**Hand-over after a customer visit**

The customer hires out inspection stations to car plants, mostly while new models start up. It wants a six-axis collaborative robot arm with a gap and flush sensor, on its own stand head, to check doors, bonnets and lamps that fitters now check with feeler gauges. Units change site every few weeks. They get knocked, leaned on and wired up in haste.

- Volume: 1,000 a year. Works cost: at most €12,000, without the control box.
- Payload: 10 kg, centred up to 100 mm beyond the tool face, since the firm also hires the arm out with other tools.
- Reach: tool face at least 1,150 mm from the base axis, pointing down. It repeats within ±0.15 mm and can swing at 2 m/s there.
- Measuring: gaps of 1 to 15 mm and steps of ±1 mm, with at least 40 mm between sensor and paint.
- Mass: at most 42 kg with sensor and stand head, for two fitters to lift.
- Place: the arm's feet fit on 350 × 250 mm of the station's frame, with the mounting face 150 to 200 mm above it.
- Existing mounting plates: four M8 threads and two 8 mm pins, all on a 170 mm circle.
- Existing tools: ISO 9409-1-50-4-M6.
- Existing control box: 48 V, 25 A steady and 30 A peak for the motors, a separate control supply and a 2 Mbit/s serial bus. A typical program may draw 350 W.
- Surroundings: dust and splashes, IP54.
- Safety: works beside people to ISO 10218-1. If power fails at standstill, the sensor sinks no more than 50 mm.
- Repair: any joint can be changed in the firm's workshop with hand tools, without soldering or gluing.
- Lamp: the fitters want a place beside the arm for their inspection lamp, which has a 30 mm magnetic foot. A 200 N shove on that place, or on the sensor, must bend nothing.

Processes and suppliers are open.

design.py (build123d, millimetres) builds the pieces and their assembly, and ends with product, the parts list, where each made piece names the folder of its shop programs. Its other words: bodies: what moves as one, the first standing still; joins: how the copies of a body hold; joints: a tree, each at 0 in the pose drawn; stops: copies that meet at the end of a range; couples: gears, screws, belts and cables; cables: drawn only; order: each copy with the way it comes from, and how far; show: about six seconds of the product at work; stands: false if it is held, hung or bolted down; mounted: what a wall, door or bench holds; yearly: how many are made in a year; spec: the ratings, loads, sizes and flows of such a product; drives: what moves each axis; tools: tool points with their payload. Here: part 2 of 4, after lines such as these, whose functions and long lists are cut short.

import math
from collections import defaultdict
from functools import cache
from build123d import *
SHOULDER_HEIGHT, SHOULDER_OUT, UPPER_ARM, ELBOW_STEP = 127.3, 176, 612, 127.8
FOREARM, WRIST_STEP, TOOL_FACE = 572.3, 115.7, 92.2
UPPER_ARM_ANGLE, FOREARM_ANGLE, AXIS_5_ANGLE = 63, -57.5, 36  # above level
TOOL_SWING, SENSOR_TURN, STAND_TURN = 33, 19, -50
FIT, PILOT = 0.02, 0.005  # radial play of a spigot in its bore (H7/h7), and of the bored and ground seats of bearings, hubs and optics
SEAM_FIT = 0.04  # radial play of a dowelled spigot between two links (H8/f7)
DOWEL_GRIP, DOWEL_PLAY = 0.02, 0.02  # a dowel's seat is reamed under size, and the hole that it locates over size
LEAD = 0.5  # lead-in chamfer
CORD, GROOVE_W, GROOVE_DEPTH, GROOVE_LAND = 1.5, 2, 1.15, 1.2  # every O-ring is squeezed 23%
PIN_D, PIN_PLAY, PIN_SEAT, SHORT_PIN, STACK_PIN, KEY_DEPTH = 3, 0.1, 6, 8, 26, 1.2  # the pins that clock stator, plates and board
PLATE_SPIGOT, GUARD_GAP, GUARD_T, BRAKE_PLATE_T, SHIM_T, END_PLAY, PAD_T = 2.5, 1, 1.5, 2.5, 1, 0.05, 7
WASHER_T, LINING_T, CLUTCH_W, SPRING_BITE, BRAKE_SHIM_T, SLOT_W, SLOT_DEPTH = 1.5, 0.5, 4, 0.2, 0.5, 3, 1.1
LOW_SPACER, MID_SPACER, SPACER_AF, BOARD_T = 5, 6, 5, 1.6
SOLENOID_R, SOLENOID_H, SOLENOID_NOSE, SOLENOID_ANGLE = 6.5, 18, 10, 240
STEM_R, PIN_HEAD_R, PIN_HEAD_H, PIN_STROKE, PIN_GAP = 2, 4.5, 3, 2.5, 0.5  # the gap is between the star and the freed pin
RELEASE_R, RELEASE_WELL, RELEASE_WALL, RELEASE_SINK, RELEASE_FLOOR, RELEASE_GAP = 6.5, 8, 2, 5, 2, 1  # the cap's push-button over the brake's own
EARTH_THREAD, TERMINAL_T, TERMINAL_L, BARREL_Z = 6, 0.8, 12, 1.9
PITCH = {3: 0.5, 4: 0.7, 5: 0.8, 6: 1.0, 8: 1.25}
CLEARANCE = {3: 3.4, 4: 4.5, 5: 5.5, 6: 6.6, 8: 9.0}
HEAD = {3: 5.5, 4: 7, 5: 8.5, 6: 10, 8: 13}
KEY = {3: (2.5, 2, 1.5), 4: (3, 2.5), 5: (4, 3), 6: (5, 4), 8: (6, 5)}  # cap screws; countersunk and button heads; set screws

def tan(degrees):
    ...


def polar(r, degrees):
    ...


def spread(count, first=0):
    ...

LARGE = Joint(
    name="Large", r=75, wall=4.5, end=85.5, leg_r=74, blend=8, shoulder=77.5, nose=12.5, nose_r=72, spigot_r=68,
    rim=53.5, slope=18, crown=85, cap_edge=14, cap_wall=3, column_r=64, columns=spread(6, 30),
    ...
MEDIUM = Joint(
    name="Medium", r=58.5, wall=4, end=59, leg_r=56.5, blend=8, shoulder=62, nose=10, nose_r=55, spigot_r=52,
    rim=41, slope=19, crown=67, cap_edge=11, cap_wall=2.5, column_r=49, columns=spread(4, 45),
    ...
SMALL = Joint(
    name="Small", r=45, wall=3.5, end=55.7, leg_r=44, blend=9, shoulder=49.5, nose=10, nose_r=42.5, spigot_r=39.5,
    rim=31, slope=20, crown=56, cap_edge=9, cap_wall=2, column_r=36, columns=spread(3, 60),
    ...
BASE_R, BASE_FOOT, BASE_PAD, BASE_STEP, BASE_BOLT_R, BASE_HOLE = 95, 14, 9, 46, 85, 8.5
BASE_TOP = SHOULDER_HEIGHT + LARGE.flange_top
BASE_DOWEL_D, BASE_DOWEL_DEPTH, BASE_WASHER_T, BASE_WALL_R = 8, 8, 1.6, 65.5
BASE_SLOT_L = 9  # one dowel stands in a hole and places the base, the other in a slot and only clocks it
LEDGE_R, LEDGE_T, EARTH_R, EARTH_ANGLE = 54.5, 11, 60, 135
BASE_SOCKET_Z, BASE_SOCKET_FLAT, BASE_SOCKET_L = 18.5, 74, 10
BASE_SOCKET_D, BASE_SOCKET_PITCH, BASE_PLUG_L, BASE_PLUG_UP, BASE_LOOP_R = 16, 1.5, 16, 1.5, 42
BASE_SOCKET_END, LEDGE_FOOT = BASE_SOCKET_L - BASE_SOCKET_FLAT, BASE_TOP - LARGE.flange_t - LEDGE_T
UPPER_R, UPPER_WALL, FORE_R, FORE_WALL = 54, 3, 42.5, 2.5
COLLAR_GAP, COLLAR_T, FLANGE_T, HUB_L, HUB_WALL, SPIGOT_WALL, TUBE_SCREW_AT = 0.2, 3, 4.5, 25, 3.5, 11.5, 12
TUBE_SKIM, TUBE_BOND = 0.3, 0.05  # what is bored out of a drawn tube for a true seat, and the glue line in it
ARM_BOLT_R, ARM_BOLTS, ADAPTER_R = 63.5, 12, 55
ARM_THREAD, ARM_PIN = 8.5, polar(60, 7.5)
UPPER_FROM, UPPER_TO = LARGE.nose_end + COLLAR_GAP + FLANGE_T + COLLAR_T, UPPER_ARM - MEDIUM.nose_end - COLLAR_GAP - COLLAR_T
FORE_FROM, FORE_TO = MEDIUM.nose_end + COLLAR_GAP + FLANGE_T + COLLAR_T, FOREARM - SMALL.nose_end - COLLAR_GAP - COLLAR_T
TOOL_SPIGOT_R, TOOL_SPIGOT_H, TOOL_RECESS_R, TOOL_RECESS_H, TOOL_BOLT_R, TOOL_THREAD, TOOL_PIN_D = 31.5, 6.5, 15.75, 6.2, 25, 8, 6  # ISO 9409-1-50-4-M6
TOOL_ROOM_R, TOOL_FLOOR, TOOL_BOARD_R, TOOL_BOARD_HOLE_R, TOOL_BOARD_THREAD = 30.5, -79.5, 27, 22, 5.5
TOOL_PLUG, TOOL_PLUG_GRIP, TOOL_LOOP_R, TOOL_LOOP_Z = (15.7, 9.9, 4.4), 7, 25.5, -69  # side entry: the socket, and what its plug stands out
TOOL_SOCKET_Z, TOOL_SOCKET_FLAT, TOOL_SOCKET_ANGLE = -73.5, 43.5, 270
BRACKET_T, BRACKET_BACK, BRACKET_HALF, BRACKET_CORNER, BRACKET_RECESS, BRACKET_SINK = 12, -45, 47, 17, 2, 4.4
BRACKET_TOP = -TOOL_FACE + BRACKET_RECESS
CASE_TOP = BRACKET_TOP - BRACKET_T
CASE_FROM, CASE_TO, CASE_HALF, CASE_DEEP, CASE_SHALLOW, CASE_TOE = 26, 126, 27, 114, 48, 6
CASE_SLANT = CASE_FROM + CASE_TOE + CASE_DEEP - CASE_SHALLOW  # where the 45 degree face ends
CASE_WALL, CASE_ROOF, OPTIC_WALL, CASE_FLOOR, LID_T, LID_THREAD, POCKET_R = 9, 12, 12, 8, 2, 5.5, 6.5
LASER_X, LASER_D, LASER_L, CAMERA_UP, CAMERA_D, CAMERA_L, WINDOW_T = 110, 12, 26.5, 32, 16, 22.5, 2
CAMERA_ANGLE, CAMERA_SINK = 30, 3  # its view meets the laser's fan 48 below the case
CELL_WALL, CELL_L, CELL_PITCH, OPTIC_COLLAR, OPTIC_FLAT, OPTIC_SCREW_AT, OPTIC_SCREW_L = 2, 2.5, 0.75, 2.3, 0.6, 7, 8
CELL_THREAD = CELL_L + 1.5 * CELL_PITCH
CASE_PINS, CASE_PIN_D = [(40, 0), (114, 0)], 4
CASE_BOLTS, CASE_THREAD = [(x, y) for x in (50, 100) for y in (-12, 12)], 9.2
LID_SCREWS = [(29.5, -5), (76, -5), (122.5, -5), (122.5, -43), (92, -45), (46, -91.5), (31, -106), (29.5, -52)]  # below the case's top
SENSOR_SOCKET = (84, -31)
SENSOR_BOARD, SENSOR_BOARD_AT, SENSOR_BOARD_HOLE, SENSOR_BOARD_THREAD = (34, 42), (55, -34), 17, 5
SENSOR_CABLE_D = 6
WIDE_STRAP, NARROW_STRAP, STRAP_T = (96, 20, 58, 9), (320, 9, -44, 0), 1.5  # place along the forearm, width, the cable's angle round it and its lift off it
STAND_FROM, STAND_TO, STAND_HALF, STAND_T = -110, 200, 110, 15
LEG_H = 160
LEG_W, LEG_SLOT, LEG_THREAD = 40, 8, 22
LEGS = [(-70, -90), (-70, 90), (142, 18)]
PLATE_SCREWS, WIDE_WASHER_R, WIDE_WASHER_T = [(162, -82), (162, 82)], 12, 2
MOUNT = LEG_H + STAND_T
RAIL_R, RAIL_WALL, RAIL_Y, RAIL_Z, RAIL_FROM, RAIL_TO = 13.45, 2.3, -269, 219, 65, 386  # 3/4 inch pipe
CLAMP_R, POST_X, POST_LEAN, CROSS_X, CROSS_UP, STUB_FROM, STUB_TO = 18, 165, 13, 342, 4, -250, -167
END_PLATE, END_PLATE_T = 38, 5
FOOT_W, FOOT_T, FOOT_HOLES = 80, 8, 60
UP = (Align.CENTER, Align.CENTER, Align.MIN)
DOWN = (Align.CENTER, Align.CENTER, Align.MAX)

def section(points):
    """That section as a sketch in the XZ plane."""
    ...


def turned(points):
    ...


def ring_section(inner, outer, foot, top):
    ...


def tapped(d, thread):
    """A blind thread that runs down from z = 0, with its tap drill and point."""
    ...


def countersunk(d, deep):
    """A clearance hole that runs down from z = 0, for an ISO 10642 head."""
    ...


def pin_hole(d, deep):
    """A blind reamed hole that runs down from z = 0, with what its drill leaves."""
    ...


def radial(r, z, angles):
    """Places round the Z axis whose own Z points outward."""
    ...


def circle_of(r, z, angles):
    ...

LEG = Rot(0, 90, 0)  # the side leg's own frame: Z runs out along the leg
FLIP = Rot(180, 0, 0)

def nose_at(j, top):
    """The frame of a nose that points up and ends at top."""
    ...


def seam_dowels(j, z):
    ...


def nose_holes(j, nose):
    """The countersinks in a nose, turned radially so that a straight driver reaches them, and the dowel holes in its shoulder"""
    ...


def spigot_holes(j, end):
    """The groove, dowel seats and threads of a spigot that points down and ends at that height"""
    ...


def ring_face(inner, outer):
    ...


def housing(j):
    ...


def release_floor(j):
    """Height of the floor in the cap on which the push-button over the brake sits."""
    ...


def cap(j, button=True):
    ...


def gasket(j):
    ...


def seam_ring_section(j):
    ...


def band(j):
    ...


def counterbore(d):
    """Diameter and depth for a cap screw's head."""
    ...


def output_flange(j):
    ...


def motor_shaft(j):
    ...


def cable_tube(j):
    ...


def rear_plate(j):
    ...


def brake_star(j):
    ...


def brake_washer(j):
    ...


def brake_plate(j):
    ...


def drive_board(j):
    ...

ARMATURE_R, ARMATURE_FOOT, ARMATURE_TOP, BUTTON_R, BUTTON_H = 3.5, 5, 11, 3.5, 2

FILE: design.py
def solenoid():
    """Stands on z = 0, with its threaded nose below."""
    guide, room, nose, roof = STEM_R + 0.03, ARMATURE_R + 0.1, SOLENOID_NOSE / 2, ARMATURE_TOP + PIN_STROKE
    return turned([(guide, -BRAKE_PLATE_T), (nose, -BRAKE_PLATE_T), (nose, 0), (SOLENOID_R, 0), (SOLENOID_R, SOLENOID_H, 0.5), (guide, SOLENOID_H),
                   (guide, roof), (room, roof), (room, ARMATURE_FOOT), (guide, ARMATURE_FOOT)])


def brake_pin():
    """The solenoid's hardened plunger, drawn pulled down: its head is under the star, whose arms pass the stem.
    Without current its spring lifts the head between the arms; a finger on the button pushes it down again and frees the joint."""
    head, button = WASHER_T + LINING_T - 0.5 - PIN_GAP - LOW_SPACER - BRAKE_PLATE_T, SOLENOID_H + 1
    return turned([(0, head - PIN_HEAD_H), (PIN_HEAD_R, head - PIN_HEAD_H, 0.3), (PIN_HEAD_R, head, 0.3), (STEM_R, head, -0.4), (STEM_R, ARMATURE_FOOT),
                   (ARMATURE_R, ARMATURE_FOOT), (ARMATURE_R, ARMATURE_TOP), (STEM_R, ARMATURE_TOP), (STEM_R, button), (BUTTON_R, button),
                   (BUTTON_R, button + BUTTON_H, -0.8), (0, button + BUTTON_H)])


def release_foot(j):
    """The lower end of the push-button in a cap, measured from its floor: just above the brake's own button when that is up."""
    return j.brake_plate + BRAKE_PLATE_T + SOLENOID_H + 1 + BUTTON_H + PIN_STROKE + RELEASE_GAP - release_floor(j)


def release_button(j):
    """A rubber push-button on a nylon rod. Its neck snaps into the floor of the cap's well, at z = 0, and its thin cone gives way to a finger."""
    foot, neck, grip, collar, under = release_foot(j), RELEASE_R - 0.9, RELEASE_R + 0.1, RELEASE_WELL - 0.2, -RELEASE_FLOOR
    return turned([(0, foot), (4.5, foot, 0.5), (4.5, foot + 2), (2.5, foot + 2), (2.5, 1.4), (neck, 0.2), (neck, under - 1.2),
                   (RELEASE_R - 0.2, under - 1.2), (RELEASE_R + 1, under), (grip, under), (grip, 0), (collar, 0), (collar, 1, 0.3), (neck, 1),
                   (3, 2.2), (3, 3, 0.5), (0, 3)])


def spacer_bore(length):
    return min(length - 1, 7)


def spacer(length, stud=6):
    with BuildPart() as piece:
        with BuildSketch():
            RegularPolygon(SPACER_AF / 2, 6, major_radius=False, rotation=30)
        extrude(amount=length)
        Cylinder(1.5, stud, align=DOWN)
        with Locations((0, 0, length)):
            Hole(1.5, spacer_bore(length))
    return piece.part


def plug(long, wide, high, pins=(), hole=0):
    """A board socket with its keyed plug and latch."""
    with BuildPart() as piece:
        Box(long, wide, 0.6 * high, align=UP)
        Box(long - 1.2, wide - 1.2, high, align=UP)
        with Locations((0, wide / 2 - 0.3, 0.3 * high)):
            Box(2.5, 1.6, 0.6 * high, align=UP)
        for x in pins:
            with Locations((x, 0)):
                Cylinder(hole / 2 - 0.15, BOARD_T + 1, align=DOWN)
    return piece.part


def side_plug():
    """A socket that lies on its board, with its latched plug toward -Y."""
    long, wide, high = TOOL_PLUG
    with BuildPart() as piece:
        Box(long, wide, high, align=UP)
        with Locations((0, -wide / 2, 0.3)):
            Box(long - 2.5, TOOL_PLUG_GRIP, high - 0.6, align=(Align.CENTER, Align.MAX, Align.MIN))
            Box(3.5, 8, high + 1, align=UP)
    return piece.part


def chip(long, wide, high):
    with BuildPart() as piece:
        Box(long, wide, high, align=UP)
    return piece.part


def screw(name):
    """A socket screw by its name, such as ISO4762 M5x40."""
    norm, size = name.split()
    d, length = map(int, size[1:].split("x"))
    r, tip = d / 2, [(0, -length), (d / 2, -length, 0.1 * d)]
    if norm == "ISO4762":
        head, top, key = [(r, 0), (HEAD[d] / 2, 0), (HEAD[d] / 2, d, 0.1 * d)], d, KEY[d][0]
    elif norm == "ISO4026":
        head, top, key = [(r, 0)], 0, KEY[d][2]
    elif norm == "ISO10642":
        head, top, key = [(r, -0.62 * d), (1.12 * d, 0)], 0, KEY[d][1]
    else:
        head, top, key = [(r, 0), (0.95 * d, 0), (0.95 * d, 0.1 * d), (0.75 * d, 0.38 * d), (0.42 * d, 0.55 * d)], 0.55 * d, KEY[d][1]
    with BuildPart() as piece:
        revolve(section([*tip, *head, (0, top)]), Axis.Z)
        with BuildSketch(Plane.XY.offset(top)):
            RegularPolygon(key / 2, 6, major_radius=False)
        extrude(amount=-0.4 * d, mode=Mode.SUBTRACT)
    return piece.part


def dowel(d, length):
    return turned([(0, 0), (d / 2, 0, d / 10), (d / 2, length, d / 10), (0, length)])


def ring_terminal():
    """Lies on z = 0, with its crimped barrel toward +X."""
    with BuildPart() as piece:
        with BuildSketch():
            Circle(3)
            Rectangle(6, 3, align=(Align.MIN, Align.CENTER))
            Circle(1.6, mode=Mode.SUBTRACT)
        extrude(amount=TERMINAL_T)
        with Locations(Pos(TERMINAL_L, 0, BARREL_Z) * LEG):
            Cylinder(BARREL_Z - 0.1, 7, align=DOWN)
    return piece.part


def panel_socket(d, inside, outside, ribs=0):
    """A round connector: its thread runs down from z = 0, its hexagon and coupling stand above, with ribs at the cable's end."""
    with BuildPart() as piece:
        revolve(section([(0, -inside), (d / 2, -inside), (d / 2, 3), (d / 2 + 0.6, 3), (d / 2 + 0.6, outside, 1), (0, outside)]), Axis.Z)
        with BuildSketch():
            RegularPolygon(d / 2 + 1, 6, major_radius=False, rotation=30)
        extrude(amount=2.5)
        for k in range(1, ribs + 1):
            revolve(section(ring_section(d / 2 - 0.6, d / 2 + 1, outside - 3.5 * k - 1.2, outside - 3.5 * k)), Axis.Z, mode=Mode.SUBTRACT)
    return piece.part


# ================================================================ base flange, arm tubes and tool flange
def nose_points(j, top, body_r, floor_r):
    """A nose that points up and ends at top: from the body's edge over the nose and into its bore."""
    return [(body_r, top - j.nose, 0.3), (j.nose_r, top - j.nose), (j.nose_r, top, 0.4), (j.spigot_r, top, LEAD), (j.spigot_r, top - j.flange_t),
            (floor_r, top - j.flange_t)]


def base_section():
    return [(BASE_WALL_R, 0, LEAD), (BASE_R, 0, 0.5), (BASE_R, BASE_FOOT, 2), (LARGE.r, BASE_FOOT, -3), *nose_points(LARGE, BASE_TOP, LARGE.r, LEDGE_R),
            (LEDGE_R, LEDGE_FOOT, LEAD), (BASE_WALL_R, LEDGE_FOOT)]


def base_pad_sketch():
    """The two stretches of the foot that are milled down for the bolts' heads."""
    with BuildSketch(Plane.XY.offset(BASE_PAD)) as pads:
        Circle(BASE_R + 15)
        Circle(LARGE.r + 0.5, mode=Mode.SUBTRACT)
        Rectangle(2 * BASE_STEP, 3 * BASE_R, mode=Mode.SUBTRACT)
        fillet([v for v in pads.vertices() if abs(abs(v.X) - BASE_STEP) < 0.01 and math.hypot(v.X, v.Y) < BASE_R], 6.5)
    return pads.sketch


def base_slot_sketch():
    """It points at the other dowel's hole, so that the dowels' distance may stray."""
    with BuildSketch() as slot:
        with Locations((0, BASE_BOLT_R)):
            SlotOverall(BASE_SLOT_L, BASE_DOWEL_D + DOWEL_PLAY, rotation=90)
    return slot.sketch


BASE_NOSE, BASE_SOCKET = nose_at(LARGE, BASE_TOP), radial(BASE_SOCKET_FLAT, BASE_SOCKET_Z, [180])[0]
EARTH = circle_of(EARTH_R, LEDGE_FOOT, [EARTH_ANGLE])[0] * Rot(0, 180, 0)


def base_socket():
    """The round connector, with the keyed plug of the arm's leads on its back."""
    r = BASE_SOCKET_D / 2
    with BuildPart() as piece:
        revolve(section([(0, -BASE_SOCKET_L), (r, -BASE_SOCKET_L), (r, 0), (r + 1.3, 0), (r + 1.3, 4, 0.4), (r + 0.5, 4), (r + 0.5, 16, 1), (0, 16)]), Axis.Z)
        with GridLocations(1, 2 * r + 3, 1, 2):  # spanner flats
            Box(r + 2, 2, 4, align=UP, mode=Mode.SUBTRACT)
        with Locations((-BASE_PLUG_UP, 0, -BASE_SOCKET_L)):
            Box(6, 11, BASE_PLUG_L / 2, align=DOWN)
            Box(5, 10, BASE_PLUG_L, align=DOWN)
    return piece.part


def make_base_flange():
    with BuildPart() as piece:
        revolve(section(base_section()), Axis.Z)
        extrude(base_pad_sketch(), BASE_FOOT, mode=Mode.SUBTRACT)
        with Locations(circle_of(BASE_BOLT_R, BASE_PAD, spread(4, 45))):
            Hole(BASE_HOLE / 2)
        with Locations((0, -BASE_BOLT_R)):
            Cylinder((BASE_DOWEL_D + DOWEL_PLAY) / 2, BASE_FOOT + 1, align=UP, mode=Mode.SUBTRACT)
        extrude(base_slot_sketch(), BASE_FOOT + 1, mode=Mode.SUBTRACT)
        with Locations((-BASE_SOCKET_FLAT, 0, BASE_PAD)):
            Box(5, 40, BASE_TOP, align=(Align.MAX, Align.CENTER, Align.MIN), mode=Mode.SUBTRACT)
        with Locations(BASE_SOCKET):
            Cylinder(BASE_SOCKET_D / 2, BASE_SOCKET_L + 2 * BASE_SOCKET_PITCH, align=DOWN, mode=Mode.SUBTRACT)  # M16 x 1.5
            Cylinder((BASE_SOCKET_D - BASE_SOCKET_PITCH) / 2, BASE_SOCKET_L + BASE_PLUG_L, align=DOWN, mode=Mode.SUBTRACT)
        with Locations(EARTH):
            add(tapped(3, EARTH_THREAD), mode=Mode.SUBTRACT)
        add(nose_holes(LARGE, BASE_NOSE), mode=Mode.SUBTRACT)
    return piece.part


def adapter_section():
    j, top = LARGE, LARGE.nose_end + COLLAR_GAP
    return [(ADAPTER_R, j.seat, 0.3), (j.spigot_r - SEAM_FIT, j.seat, LEAD), (j.spigot_r - SEAM_FIT, top, 0.3), (ADAPTER_R, top, LEAD)]


def make_shoulder_adapter():
    with BuildPart() as piece:
        revolve(section(adapter_section()), Axis.Z)
        add(spigot_holes(LARGE, LARGE.seat), mode=Mode.SUBTRACT)
        with Locations(circle_of(ARM_BOLT_R, LARGE.nose_end + COLLAR_GAP, spread(ARM_BOLTS))):
            add(tapped(5, ARM_THREAD), mode=Mode.SUBTRACT)
        with Locations((*ARM_PIN, LARGE.nose_end + COLLAR_GAP)):
            add(pin_hole(PIN_D - DOWEL_GRIP, PIN_SEAT), mode=Mode.SUBTRACT)
    return piece.part


def hub_r(tube_r, wall):
    return tube_r - wall + TUBE_SKIM - TUBE_BOND


def hub_points(foot, tube_r, wall):
    """The hub that is bonded into a tube whose end lies at foot."""
    r = hub_r(tube_r, wall)
    return [(r, foot), (r, foot + HUB_L, 1), (tube_r - wall - HUB_WALL, foot + HUB_L, LEAD)]


def tube_screw(foot, r):
    return radial(r, foot + TUBE_SCREW_AT, [90])[0]


def upper_flange_section():
    face, bore = LARGE.nose_end + COLLAR_GAP, UPPER_R - UPPER_WALL - HUB_WALL
    return [(bore, face - 3, LEAD), (ADAPTER_R - SEAM_FIT, face - 3, LEAD), (ADAPTER_R - SEAM_FIT, face), (LARGE.r - 1, face, 0.3), (LARGE.r - 1, face + FLANGE_T, 2),
            (UPPER_R, face + FLANGE_T, -2.5),
            (UPPER_R, UPPER_FROM), *hub_points(UPPER_FROM, UPPER_R, UPPER_WALL)]


def make_upper_arm_flange():
    with BuildPart() as piece:
        revolve(section(upper_flange_section()), Axis.Z)
        with Locations(circle_of(ARM_BOLT_R, UPPER_FROM - COLLAR_T, spread(ARM_BOLTS))):
            add(countersunk(5, FLANGE_T), mode=Mode.SUBTRACT)
        with Locations((*ARM_PIN, LARGE.nose_end + COLLAR_GAP)):
            Cylinder((PIN_D + PIN_PLAY) / 2, SHORT_PIN - PIN_SEAT + 0.3, align=UP, mode=Mode.SUBTRACT)
        with Locations(tube_screw(UPPER_FROM, UPPER_R)):
            Cylinder(1.5, 8, align=DOWN, mode=Mode.SUBTRACT)
    return piece.part


def tube_end_section(j, tube_r, wall, flange_r=None):
    """A tube's end piece: spigot, collar (on a flange, where the tube is slimmer than the housing) and hub."""
    face, spigot_bore, bore = j.nose_end + COLLAR_GAP, j.spigot_r - SPIGOT_WALL, tube_r - wall - HUB_WALL
    foot = face + COLLAR_T + (FLANGE_T if flange_r else 0)
    collar = [(flange_r, face, 0.3), (flange_r, face + FLANGE_T, 2), (tube_r, face + FLANGE_T, -2.5),
              (tube_r, foot)] if flange_r else [(j.nose_r + 1.5, face, 0.3), (j.nose_r + 1.5, foot, 1)]
    return [(spigot_bore, j.seat, LEAD), (j.spigot_r - SEAM_FIT, j.seat, LEAD), (j.spigot_r - SEAM_FIT, face), *collar, *hub_points(foot, tube_r, wall),
            (bore, face), (spigot_bore, face)], foot


UPPER_PLUG = (MEDIUM, UPPER_R, UPPER_WALL)
FORE_FLANGE = (MEDIUM, FORE_R, FORE_WALL, MEDIUM.leg_r)
FORE_PLUG = (SMALL, FORE_R, FORE_WALL)


def tube_end(j, tube_r, wall, flange_r=None):
    points, foot = tube_end_section(j, tube_r, wall, flange_r)
    with BuildPart() as piece:
        revolve(section(points), Axis.Z)
        add(spigot_holes(j, j.seat), mode=Mode.SUBTRACT)
        with Locations(tube_screw(foot, tube_r)):
            Cylinder(1.5, 8, align=DOWN, mode=Mode.SUBTRACT)
    return piece.part


def tube_section(r, wall, start, end):
    bore, seat, deep = r - wall, r - wall + TUBE_SKIM, HUB_L + 1
    return [(seat, start, LEAD), (r, start, 0.3), (r, end, 0.3), (seat, end, LEAD), (seat, end - deep), (bore, end - deep), (bore, start + deep), (seat, start + deep)]


def tube_screws(r, start, end):
    return [tube_screw(start, r), Rot(0, 0, 180) * tube_screw(end - 2 * TUBE_SCREW_AT, r)]


def arm_tube(r, wall, start, end):
    with BuildPart() as piece:
        revolve(section(tube_section(r, wall, start, end)), Axis.Z)
        with Locations(tube_screws(r, start, end)):
            add(countersunk(3, wall + 1), mode=Mode.SUBTRACT)
    return piece.part


def tool_flange_section():
    j, body = SMALL, -TOOL_FACE + TOOL_SPIGOT_H
    return [(0, -TOOL_FACE + TOOL_RECESS_H), (TOOL_RECESS_R, -TOOL_FACE + TOOL_RECESS_H), (TOOL_RECESS_R, -TOOL_FACE, LEAD), (TOOL_SPIGOT_R, -TOOL_FACE, LEAD),
            (TOOL_SPIGOT_R, body), (j.r, body, 3),
            *nose_points(j, j.flange_top, j.r, TOOL_ROOM_R), (TOOL_ROOM_R, TOOL_FLOOR), (0, TOOL_FLOOR)]


TOOL_NOSE, TOOL_SOCKET = nose_at(SMALL, SMALL.flange_top), radial(TOOL_SOCKET_FLAT, TOOL_SOCKET_Z, [TOOL_SOCKET_ANGLE])[0]
TOOL_BOLTS, TOOL_BOARD_HOLES, TOOL_PIN_ANGLE = spread(4, 45), (0, 180), 270


def make_tool_flange():
    with BuildPart() as piece:
        revolve(section(tool_flange_section()), Axis.Z)
        with Locations([place * FLIP for place in circle_of(TOOL_BOLT_R, -TOOL_FACE, TOOL_BOLTS)]):
            add(tapped(6, TOOL_THREAD), mode=Mode.SUBTRACT)
        with Locations(circle_of(TOOL_BOLT_R, -TOOL_FACE, [TOOL_PIN_ANGLE])):
            Cylinder(TOOL_PIN_D / 2, TOOL_RECESS_H, align=UP, mode=Mode.SUBTRACT)
        with Locations(circle_of(TOOL_BOARD_HOLE_R, TOOL_FLOOR, TOOL_BOARD_HOLES)):
            add(tapped(3, TOOL_BOARD_THREAD), mode=Mode.SUBTRACT)
        with Locations(TOOL_SOCKET):
            Box(40, 40, 5, align=UP, mode=Mode.SUBTRACT)
            Cylinder(4, TOOL_SOCKET_FLAT - TOOL_ROOM_R + 1, align=DOWN, mode=Mode.SUBTRACT)  # M8 x 0.75
        add(nose_holes(SMALL, TOOL_NOSE), mode=Mode.SUBTRACT)
    return piece.part


def make_tool_board():
    with BuildPart() as piece:
        Cylinder(TOOL_BOARD_R, BOARD_T, align=UP)
        with Locations(circle_of(TOOL_BOARD_HOLE_R, BOARD_T, TOOL_BOARD_HOLES)):
            Hole(1.6)
    return piece.part


# ================================================================ gap and flush sensor
def bracket_sketch():
    back, c = BRACKET_BACK, BRACKET_CORNER
    half = [(back, BRACKET_HALF - c), (back + c, BRACKET_HALF), (CASE_FROM, BRACKET_HALF), (CASE_TO, CASE_HALF)]
    with BuildSketch(Plane.XY.offset(CASE_TOP)) as plate:
        Polygon(*[(x, -y) for x, y in half], *half[::-1], align=None)
    return plate.sketch


def make_sensor_bracket():
    with BuildPart() as piece:
        extrude(bracket_sketch(), BRACKET_T)
        seat = TOOL_SPIGOT_R + FIT  # takes the 63 mm spigot of ISO 9409-1
        revolve(section([(0, -TOOL_FACE), (seat, -TOOL_FACE), (seat, BRACKET_TOP - LEAD), (seat + LEAD, BRACKET_TOP), (0, BRACKET_TOP)]), Axis.Z,
                mode=Mode.SUBTRACT)
        with Locations([place * FLIP for place in circle_of(TOOL_BOLT_R, CASE_TOP, TOOL_BOLTS)]):
            CounterBoreHole(CLEARANCE[6] / 2, counterbore(6)[0] / 2, BRACKET_SINK, BRACKET_T)
        with Locations(circle_of(TOOL_BOLT_R, -TOOL_FACE, [TOOL_PIN_ANGLE])):
            Hole((TOOL_PIN_D - DOWEL_GRIP) / 2)
        with Locations([(x, y, BRACKET_TOP) for x, y in CASE_BOLTS]):
            add(countersunk(4, BRACKET_T), mode=Mode.SUBTRACT)
        with Locations([Pos(x, y, CASE_TOP) * FLIP for x, y in CASE_PINS]):
            add(pin_hole(CASE_PIN_D - DOWEL_GRIP, PIN_SEAT), mode=Mode.SUBTRACT)
    return piece.part


def side_plane(y):
    """The case's side view: x along the bracket, then z below the case's top; its normal is -Y."""
    return Plane((0, y, CASE_TOP), x_dir=(1, 0, 0), z_dir=(0, -1, 0))


def case_sketch(y=0.0):
    with BuildSketch(side_plane(y)) as side:
        Polygon((CASE_FROM, 0), (CASE_FROM, -CASE_DEEP), (CASE_FROM + CASE_TOE, -CASE_DEEP), (CASE_SLANT, -CASE_SHALLOW), (CASE_TO, -CASE_SHALLOW),
                (CASE_TO, 0), align=None)
        fillet([v for v in side.vertices() if v.Y < -1 and abs(v.X - CASE_SLANT) > 1], 2)
        fillet([v for v in side.vertices() if abs(v.X - CASE_SLANT) < 0.1], 10.5)
    return side.sketch


def case_pocket_sketch(y=0.0):
    left, right, ledge = CASE_FROM + CASE_WALL, CASE_TO - CASE_WALL, -CASE_SHALLOW + OPTIC_WALL
    knee = CASE_SLANT - OPTIC_WALL * tan(22.5)
    with BuildSketch(side_plane(y)) as pocket:
        Polygon((left, -CASE_ROOF), (left, ledge - (knee - left)), (knee, ledge), (right, ledge), (right, -CASE_ROOF), align=None)
        fillet(pocket.vertices(), POCKET_R)
    return pocket.sketch


def cord_way(y):
    """The middle of the lid's seal, between the pocket and the screws."""
    return case_pocket_sketch(y).face().outer_wire().offset_2d(1 + GROOVE_W / 2)


LID_Y = LID_T - CASE_HALF
CASE_BACK = CASE_HALF - CASE_FLOOR
LASER = Pos(LASER_X, 0, CASE_TOP - CASE_SHALLOW) * Rot(0, 180, 0)  # each optic's Z points out of its window
CAMERA = Pos(CASE_FROM + CASE_TOE + CAMERA_UP, 0, CASE_TOP - CASE_DEEP + CAMERA_UP) * Rot(0, 180 - CAMERA_ANGLE, 0) * Pos(0, 0, -CAMERA_SINK)
OPTICS = ((LASER, LASER_D), (CAMERA, CAMERA_D))
SENSOR_PLUG = side_plane(CASE_HALF).location * Pos(*SENSOR_SOCKET) * FLIP
SENSOR_BOARD_PLACE = side_plane(CASE_BACK).location * Pos(*SENSOR_BOARD_AT)


def optic_screw(place, out):
    """A place on the axis of the set screw that bears on an optic's flat, so far out from the optic's axis."""
    return place * Pos(0, out, -OPTIC_SCREW_AT) * Rot(-90, 0, 0)


def optic_seat(d):
    """The threaded mouth for a window cell, the shoulder for the optic's collar, and the bore for its barrel."""
    mouth, shoulder, threaded, out = d / 2 + CELL_WALL, -CELL_L - OPTIC_COLLAR, -CELL_THREAD, 2 * CAMERA_SINK
    return turned([(0, out), (0, -OPTIC_WALL - POCKET_R), (d / 2, -OPTIC_WALL - POCKET_R), (d / 2, shoulder), (mouth - CELL_PITCH / 2, shoulder),
                   (mouth - CELL_PITCH / 2, threaded), (mouth, threaded), (mouth, out)])


def lid_screws(y):
    return [side_plane(y).location * Pos(*at) for at in LID_SCREWS]


def sensor_board_holes():
    return [SENSOR_BOARD_PLACE * Pos(0, way * SENSOR_BOARD_HOLE) for way in (-1, 1)]


def make_sensor_case():
    with BuildPart() as piece:
        extrude(case_sketch(LID_Y), LID_Y - CASE_HALF)
        extrude(case_pocket_sketch(LID_Y), LID_Y - CASE_BACK, mode=Mode.SUBTRACT)
        groove = Face(cord_way(LID_Y).offset_2d(GROOVE_W / 2), [cord_way(LID_Y).offset_2d(-GROOVE_W / 2)])
        extrude(groove, GROOVE_DEPTH, dir=(0, 1, 0), mode=Mode.SUBTRACT)
        with Locations(lid_screws(LID_Y)):
            add(tapped(3, LID_THREAD), mode=Mode.SUBTRACT)
        with Locations([(x, y, CASE_TOP) for x, y in CASE_BOLTS]):
            add(tapped(4, CASE_THREAD), mode=Mode.SUBTRACT)
        with Locations([(x, y, CASE_TOP) for x, y in CASE_PINS]):
            add(pin_hole(CASE_PIN_D + DOWEL_PLAY, PIN_SEAT + 0.5), mode=Mode.SUBTRACT)
        for place, d in OPTICS:
            add(place * optic_seat(d), mode=Mode.SUBTRACT)
            with Locations(optic_screw(place, d / 2 + OPTIC_SCREW_L)):
                Cylinder(1.5, OPTIC_SCREW_L + 1, align=DOWN, mode=Mode.SUBTRACT)
                Cylinder(CLEARANCE[3] / 2, CASE_HALF, align=UP, mode=Mode.SUBTRACT)
        with Locations(SENSOR_PLUG):
            Cylinder(6, CASE_FLOOR, align=DOWN, mode=Mode.SUBTRACT)  # M12 x 1
        with Locations(sensor_board_holes()):
            add(tapped(3, SENSOR_BOARD_THREAD), mode=Mode.SUBTRACT)
    return piece.part


def make_sensor_lid():
    with BuildPart() as piece:
        extrude(case_sketch(LID_Y), LID_T)
        with Locations(lid_screws(-CASE_HALF)):
            Hole(CLEARANCE[3] / 2)
    return piece.part

def make_sensor_board():
    with BuildPart() as piece:
        Box(*SENSOR_BOARD, BOARD_T, align=UP)
        with Locations([(0, way * SENSOR_BOARD_HOLE, BOARD_T) for way in (-1, 1)]):
            Hole(1.6)
    return piece.part


def optic(d, length):
    """A laser or camera barrel. Its collar sets its depth, and a flat, square to the laser's line or the camera's rows, its roll."""
    r, collar, shoulder = d / 2 - PILOT, d / 2 + CELL_WALL - CELL_PITCH, -CELL_L - OPTIC_COLLAR
    with BuildPart() as piece:
        revolve(section([(0, -length), (r, -length, 0.5), (r, shoulder), (collar, shoulder), (collar, -CELL_L), (d / 3, -CELL_L), (d / 3, -CELL_L - 1.5),
                         (0, -CELL_L - 1.5)]), Axis.Z)
        with Locations((0, d / 2 - OPTIC_FLAT, shoulder)):
            Box(d, 2, length, align=(Align.CENTER, Align.MIN, Align.MAX), mode=Mode.SUBTRACT)
    return piece.part


def window_cell(d):
    """A threaded ring round the glass, with two notches for its key; it clamps the optic's collar."""
    r = d / 2 + CELL_WALL
    with BuildPart() as piece:
        revolve(section([(d / 2 - 1, -CELL_L), (r, -CELL_L), (r, 0), (d / 2, 0), (d / 2, -WINDOW_T), (d / 2 - 1, -WINDOW_T)]), Axis.Z)
        with PolarLocations(r, 2):
            Box(CELL_WALL + 0.4, 1.5, 0.8, align=DOWN, mode=Mode.SUBTRACT)
    return piece.part


def lid_cord():
    path = cord_way(LID_Y + GROOVE_DEPTH / 2)
    with BuildPart() as piece:
        with BuildSketch(Plane(path @ 0, z_dir=path % 0)):
            Circle(CORD / 2)
        sweep(path=path)
    return piece.part


def window(d):
    return turned(ring_section(0, d / 2, -WINDOW_T, 0))


def strap_cable(strap):
    """Where a strap holds the cable, across the forearm."""
    return polar(FORE_R + SENSOR_CABLE_D / 2 + strap[3], 180 - strap[2])


def strap_loop(strap, more):
    with BuildSketch() as loop:
        tube, cable, far = FORE_R + more, SENSOR_CABLE_D / 2 + more, FORE_R + SENSOR_CABLE_D / 2 + strap[3]
        lean, way = math.degrees(math.acos((tube - cable) / far)), 180 - strap[2]
        on_cable = lambda a: Vector(*strap_cable(strap)) + Vector(*polar(cable, a))
        with BuildLine():
            ThreePointArc(polar(tube, way + lean), polar(tube, way + 180), polar(tube, way - lean))
            Line(polar(tube, way - lean), on_cable(way - lean))
            ThreePointArc(on_cable(way - lean), on_cable(way), on_cable(way + lean))
            Line(on_cable(way + lean), polar(tube, way + lean))
        make_face()
    return loop.sketch


def cable_strap(strap, buckle=None):
    with BuildPart() as piece:
        extrude(strap_loop(strap, STRAP_T), strap[1] / 2, both=True)
        if buckle:
            with Locations(radial(FORE_R + 1, 0, [buckle])):
                Box(strap[1] + 4, 9, 4, align=UP)
        extrude(strap_loop(strap, 0), strap[1], both=True, mode=Mode.SUBTRACT)
    return piece.part


# ================================================================ stand
def stand_sketch():
    with BuildSketch(Plane.XY.offset(-STAND_T)) as plate:
        with Locations(((STAND_FROM + STAND_TO) / 2, 0)):
            RectangleRounded(STAND_TO - STAND_FROM, 2 * STAND_HALF, 4)
    return plate.sketch


LEG_SCREWS = [(x + way * LEG_W / 2, y) for x, y in LEGS for way in (-1, 1)]


def make_stand_plate():
    with BuildPart() as piece:
        extrude(stand_sketch(), STAND_T)
        with Locations(*circle_of(BASE_BOLT_R, 0, spread(4, 45)), *PLATE_SCREWS):
            Hole(4)  # M8
        with Locations(circle_of(BASE_BOLT_R, 0, (90, 270))):
            Hole((BASE_DOWEL_D - DOWEL_GRIP) / 2)
        with Locations(LEG_SCREWS):
            Hole(CLEARANCE[8] / 2)
    return piece.part


def stand_leg():
    """A length of 40 x 80 slotted profile, tapped M8 in both cores."""
    half = LEG_W / 2
    with BuildPart() as piece:
        with BuildSketch():
            RectangleRounded(2 * LEG_W, LEG_W, 3)
            with Locations([Pos(x, 0) * Rot(0, 0, a) for x, angles in ((half, (0, 90, 270)), (-half, (90, 180, 270))) for a in angles]):
                Polygon((half, -LEG_SLOT / 2), (half, LEG_SLOT / 2), (half - 4, LEG_SLOT / 2), (half - 4, 10), (half - 6, 10), (half - 12, 4), (half - 12, -4),
                        (half - 6, -10), (half - 4, -10), (half - 4, -LEG_SLOT / 2), align=None, mode=Mode.SUBTRACT)
            Rectangle(14, LEG_W - 8, mode=Mode.SUBTRACT)
            with Locations((-half, 0), (half, 0)):
                Circle(3.4, mode=Mode.SUBTRACT)
        extrude(amount=LEG_H)
        with Locations((-half, 0, LEG_H), (half, 0, LEG_H)):
            Hole(4, LEG_THREAD)
    return piece.part


def rail(length):
    with BuildPart() as piece:
        extrude(ring_face(RAIL_R - RAIL_WALL, RAIL_R), length)
    return piece.part


LEAN = Rot(-POST_LEAN, 0, 0)
POST_FOOT = 16
POST_L = math.floor((MOUNT + RAIL_Z) * math.hypot(1, tan(POST_LEAN))) - POST_FOOT - CLAMP_R - 1
EAR_AT, EAR_R, KNUCKLE_R, EAR_HALF, EAR_SINK, SLIT = CLAMP_R + 3, 9, 15, 16, 5, 2
T_SLEEVES = [(Rot(POST_LEAN, 0, 0) * Rot(0, 90, 0) * Rot(0, 0, 180) * Pos(0, 0, -54), 88, 74, EAR_R),
             (Rot(0, 0, -5) * FLIP * Pos(0, 0, CLAMP_R - 3), 62, 21, KNUCKLE_R)]  # place, length, and the height and radius of the ear
CROSS_SLEEVES = [(Rot(0, -90, 0) * Rot(0, 0, -90) * Pos(0, 0, -20), 40, 20, EAR_R),
                 (Pos(0, 0, CROSS_UP) * Rot(-90, 0, 0) * Rot(0, 0, 180) * Pos(0, 0, CLAMP_R - 3), 56, 26, KNUCKLE_R)]
FOOT_SLEEVES = [(LEAN * Pos(0, 0, POST_FOOT), 46, 30, EAR_R)]  # the post stands on the same frame as the legs


def pinch_bolt(sleeve):
    """Where the bolt's head bears, sunk in the ear."""
    return sleeve[0] * Pos(EAR_AT, EAR_HALF - EAR_SINK, sleeve[2]) * Rot(-90, 0, 0)


def tube_clamp(sleeves, foot=False):
    """A clamp for 3/4 inch pipe: slit sleeves, each with an ear for an M8 pinch bolt."""
    with BuildPart() as piece:
        if foot:
            Box(FOOT_W, FOOT_W, FOOT_T, align=UP)
            with GridLocations(FOOT_HOLES, FOOT_HOLES, 2, 2):
                Cylinder(CLEARANCE[8] / 2, FOOT_T, align=UP, mode=Mode.SUBTRACT)
            with Locations(LEAN):
                Cylinder(CLAMP_R, 2 * POST_FOOT)
            split(bisect_by=Plane.XY, keep=Keep.TOP)
        for place, length, ear, ear_r in sleeves:
            with Locations(place):
                Cylinder(CLAMP_R, length, align=UP)
            with Locations(place * Pos(EAR_AT, 0, ear) * Rot(90, 0, 0)):
                Cylinder(ear_r, 2 * EAR_HALF)
                Box(EAR_AT - 4, 2 * ear_r, 2 * EAR_HALF, align=(Align.MAX, Align.CENTER, Align.CENTER))
        for sleeve in sleeves:
            place, length, _, ear_r = sleeve
            start = 4 * sleeves.index(sleeve)
            with Locations(place * Pos(0, 0, start)):
                Cylinder(RAIL_R, length, align=UP, mode=Mode.SUBTRACT)
                Box(EAR_AT + ear_r + 1, SLIT, length, align=(Align.MIN, Align.CENTER, Align.MIN), mode=Mode.SUBTRACT)
            with Locations(pinch_bolt(sleeve)):
                Cylinder(4, 2 * EAR_HALF, align=DOWN, mode=Mode.SUBTRACT)
                Cylinder(CLEARANCE[8] / 2, EAR_HALF - EAR_SINK, align=DOWN, mode=Mode.SUBTRACT)
                Cylinder(counterbore(8)[0] / 2, 2 * EAR_SINK, align=UP, mode=Mode.SUBTRACT)
    return piece.part


def end_plate_sketch():
    with BuildSketch() as plate:
        RectangleRounded(END_PLATE, END_PLATE, 5)
    return plate.sketch


def make_end_plate():
    with BuildPart() as piece:
        extrude(end_plate_sketch(), END_PLATE_T)
    return piece.part


# ================================================================ the made pieces that differ only in size
def make_large_housing():
    return housing(LARGE)


def make_large_cap():
    return cap(LARGE)


def make_large_gasket():
    return gasket(LARGE)


def make_large_seam_ring():
    return turned(seam_ring_section(LARGE))


def make_large_seam_band():
    return band(LARGE)


def make_large_output_flange():
    return output_flange(LARGE)


def make_large_motor_shaft():
    return motor_shaft(LARGE)


def make_large_cable_tube():
    return cable_tube(LARGE)


def make_large_rear_plate():
    return rear_plate(LARGE)


def make_large_brake_star():
    return brake_star(LARGE)


def make_large_brake_washer():
    return brake_washer(LARGE)


def make_large_brake_plate():
    return brake_plate(LARGE)


def make_large_drive_board():
    return drive_board(LARGE)


def make_medium_housing():
    return housing(MEDIUM)


def make_medium_cap():
    return cap(MEDIUM)


def make_elbow_cap():
    return cap(MEDIUM, button=False)


def make_medium_gasket():
    return gasket(MEDIUM)


def make_medium_seam_ring():
    return turned(seam_ring_section(MEDIUM))


def make_medium_seam_band():
    return band(MEDIUM)


def make_medium_output_flange():
    return output_flange(MEDIUM)


def make_medium_motor_shaft():
    return motor_shaft(MEDIUM)


def make_medium_cable_tube():
    return cable_tube(MEDIUM)


def make_medium_rear_plate():
    return rear_plate(MEDIUM)


def make_medium_brake_star():
    return brake_star(MEDIUM)


def make_medium_brake_washer():
    return brake_washer(MEDIUM)


def make_medium_brake_plate():
    return brake_plate(MEDIUM)


def make_medium_drive_board():
    return drive_board(MEDIUM)


def make_small_housing():
    return housing(SMALL)


def make_small_cap():
    return cap(SMALL)


def make_small_gasket():
    return gasket(SMALL)


def make_small_seam_ring():
    return turned(seam_ring_section(SMALL))


def make_small_seam_band():
    return band(SMALL)


def make_small_output_flange():
    return output_flange(SMALL)


def make_small_motor_shaft():
    return motor_shaft(SMALL)


def make_small_cable_tube():
    return cable_tube(SMALL)


def make_small_rear_plate():
    return rear_plate(SMALL)


def make_small_brake_star():
    return brake_star(SMALL)


def make_small_brake_washer():
    return brake_washer(SMALL)


def make_small_brake_plate():
    return brake_plate(SMALL)


def make_small_drive_board():
    return drive_board(SMALL)


def make_upper_arm_tube():
    return arm_tube(UPPER_R, UPPER_WALL, UPPER_FROM, UPPER_TO)


def make_upper_arm_plug():
    return tube_end(*UPPER_PLUG)


def make_forearm_flange():
    return tube_end(*FORE_FLANGE)


def make_forearm_tube():
    return arm_tube(FORE_R, FORE_WALL, FORE_FROM, FORE_TO)


def make_forearm_plug():
    return tube_end(*FORE_PLUG)


def make_stand_post():
    return rail(POST_L)


def make_stand_rail():
    return rail(RAIL_TO - RAIL_FROM)


def make_stand_stub():
    return rail(STUB_TO - STUB_FROM)


# ================================================================ where the joints stand
def level(degrees):
    """A direction in the arm's plane, so many degrees above +X."""
    x, z = polar(1, degrees)
    return Vector(x, 0, z)


def frame(origin, leg, cap_way):
    return Plane(origin, x_dir=leg, z_dir=cap_way).location


X, Y, Z = Vector(1, 0, 0), Vector(0, 1, 0), Vector(0, 0, 1)
ALONG_UPPER, ALONG_FORE, ALONG_5 = level(UPPER_ARM_ANGLE), level(FOREARM_ANGLE), level(AXIS_5_ANGLE)
ALONG_TOOL = level(AXIS_5_ANGLE - 90) * polar(1, TOOL_SWING)[0] + Y * polar(1, TOOL_SWING)[1]
STAND = Pos(0, 0, MOUNT) * Rot(0, 0, STAND_TURN)
J1 = frame(Z * (MOUNT + SHOULDER_HEIGHT), Y, Z)
J2 = frame(J1.position + Y * SHOULDER_OUT, ALONG_UPPER, Y)
J3 = frame(J2.position + ALONG_UPPER * UPPER_ARM, -ALONG_UPPER, Y)
ELBOW = frame(J3.position - Y * ELBOW_STEP, ALONG_FORE, -Y)
J4 = frame(ELBOW.position + ALONG_FORE * FOREARM, -ALONG_FORE, -Y)
J5 = frame(J4.position + Y * WRIST_STEP, -Y, -ALONG_5)
J6 = frame(J5.position + ALONG_5 * WRIST_STEP, -ALONG_5, -ALONG_TOOL)
TOOL = J6 * Rot(0, 0, SENSOR_TURN)


def point(place, x=0.0, y=0.0, z=0.0):
    return [round(v, 3) for v in (place * Pos(x, y, z)).position]


def way(place, x=0.0, y=0.0, z=0.0):
    return [round(v, 5) for v in ((place * Pos(x, y, z)).position - place.position).normalized()]


# ================================================================ copies, bodies, joins and the order of assembly
places, pieces, bodies = defaultdict(list), {}, {name: [] for name in ("base", "shoulder", "upper arm", "forearm", "wrist 1", "wrist 2", "tool")}
joins, joints, stops, couples, drives, cables, order, modules = [], [], [], [], [], [], [], []
GREY, BLUE, BRIGHT, BLACK, PALE, DARK = "#6b6966 paint", "#86afc2 plastic", "aluminium", "black rubber", "#d9d4cc paint", "#3a3833 paint"
ALLOY = "aluminium 6061-T6"
CASTING = "aluminium A356"


def made(name, material, finish):
    pieces[name] = {"folder": name.lower().replace(" ", "_"), "material": material, "finish": finish}
    return name


def bought(name, sold_as, finish="steel", **more):
    pieces[name] = {"bought": sold_as, "finish": finish, **more}
    return name


def thread(d, start, end, male=False, pitch=None):
    return {"male": male, "d": d, "pitch": pitch or PITCH[d], "from": list(start), "to": list(end)}


def screws(name):
    """Every screw is set with medium thread locker, which also seals the threads that run through a wall."""
    kind = {"ISO4762": "Cap screw", "ISO10642": "Countersunk screw", "ISO7380": "Button screw", "ISO4026": "Set screw"}[name.split()[0]]
    return bought(f"{kind} {name.split()[1]}", name)


def spacers(length, stud=6):
    """The short ones are brass, to lead the board's heat into the housing."""
    finish, material = ("brass", "brass C360") if length <= MID_SPACER else ("steel", "stainless steel 303")
    return bought(f"Spacer M3x{length}", f"hexagon spacer M3 x {length} male-female, AF 5, stud {stud}", finish, material=material,
                  threads=[thread(3, (0, 0, 0), (0, 0, -stud), True), thread(3, (0, 0, length), (0, 0, length - spacer_bore(length)))])


def o_rings(name, bore):
    return bought(name, f"ORING {bore:g}x{CORD}", BLACK, material="rubber NBR")


def nylon_washers():
    return bought("Nylon washer", "NYLON M3", "white plastic")


def pins(d, length):
    return bought(f"Dowel {d}x{length}", f"ISO2338 {d}x{length}")


def put(piece, body, *where):
    """Places copies of a piece on a body, and gives their names."""
    names = [f"{piece}-{len(places[piece]) + k + 1}" for k in range(len(where))]
    places[piece] += where
    bodies.setdefault(body, []).extend(names)
    return names


def step(names, place, travel, x=0.0, y=0.0, z=1.0):
    return {"put": names, "from": way(place, x, y, z), "travel": travel}


def stretched_on(names):
    return {"put": names, "in_place": "opened"}  # a closed rubber ring, stretched over its seat


def group(name, steps):
    order.append({"group": name, "steps": steps})
    return ["@" + name]


def drive_in(name, body, where, travel=20):
    """Screws that each come along their own axis."""
    return [step(put(screws(name), body, place), place, travel) for place in where]


def join(how, first, *others):
    joins.extend([name, first[0], how] for other in others for name in other)


def spigot_dowels(j, spigot, body, end):
    """Presses its two dowels into a spigot, whose end face is the XY plane of end."""
    dowels = put(bought(f"{j.name} seam dowel", f"ISO2338 {j.dowel_d}x{j.dowel_l}"), body, *[end * place for place in seam_dowels(j, -j.dowel_l / 2)])
    join("press", spigot, dowels)
    return step(dowels, end, 20, z=-1)
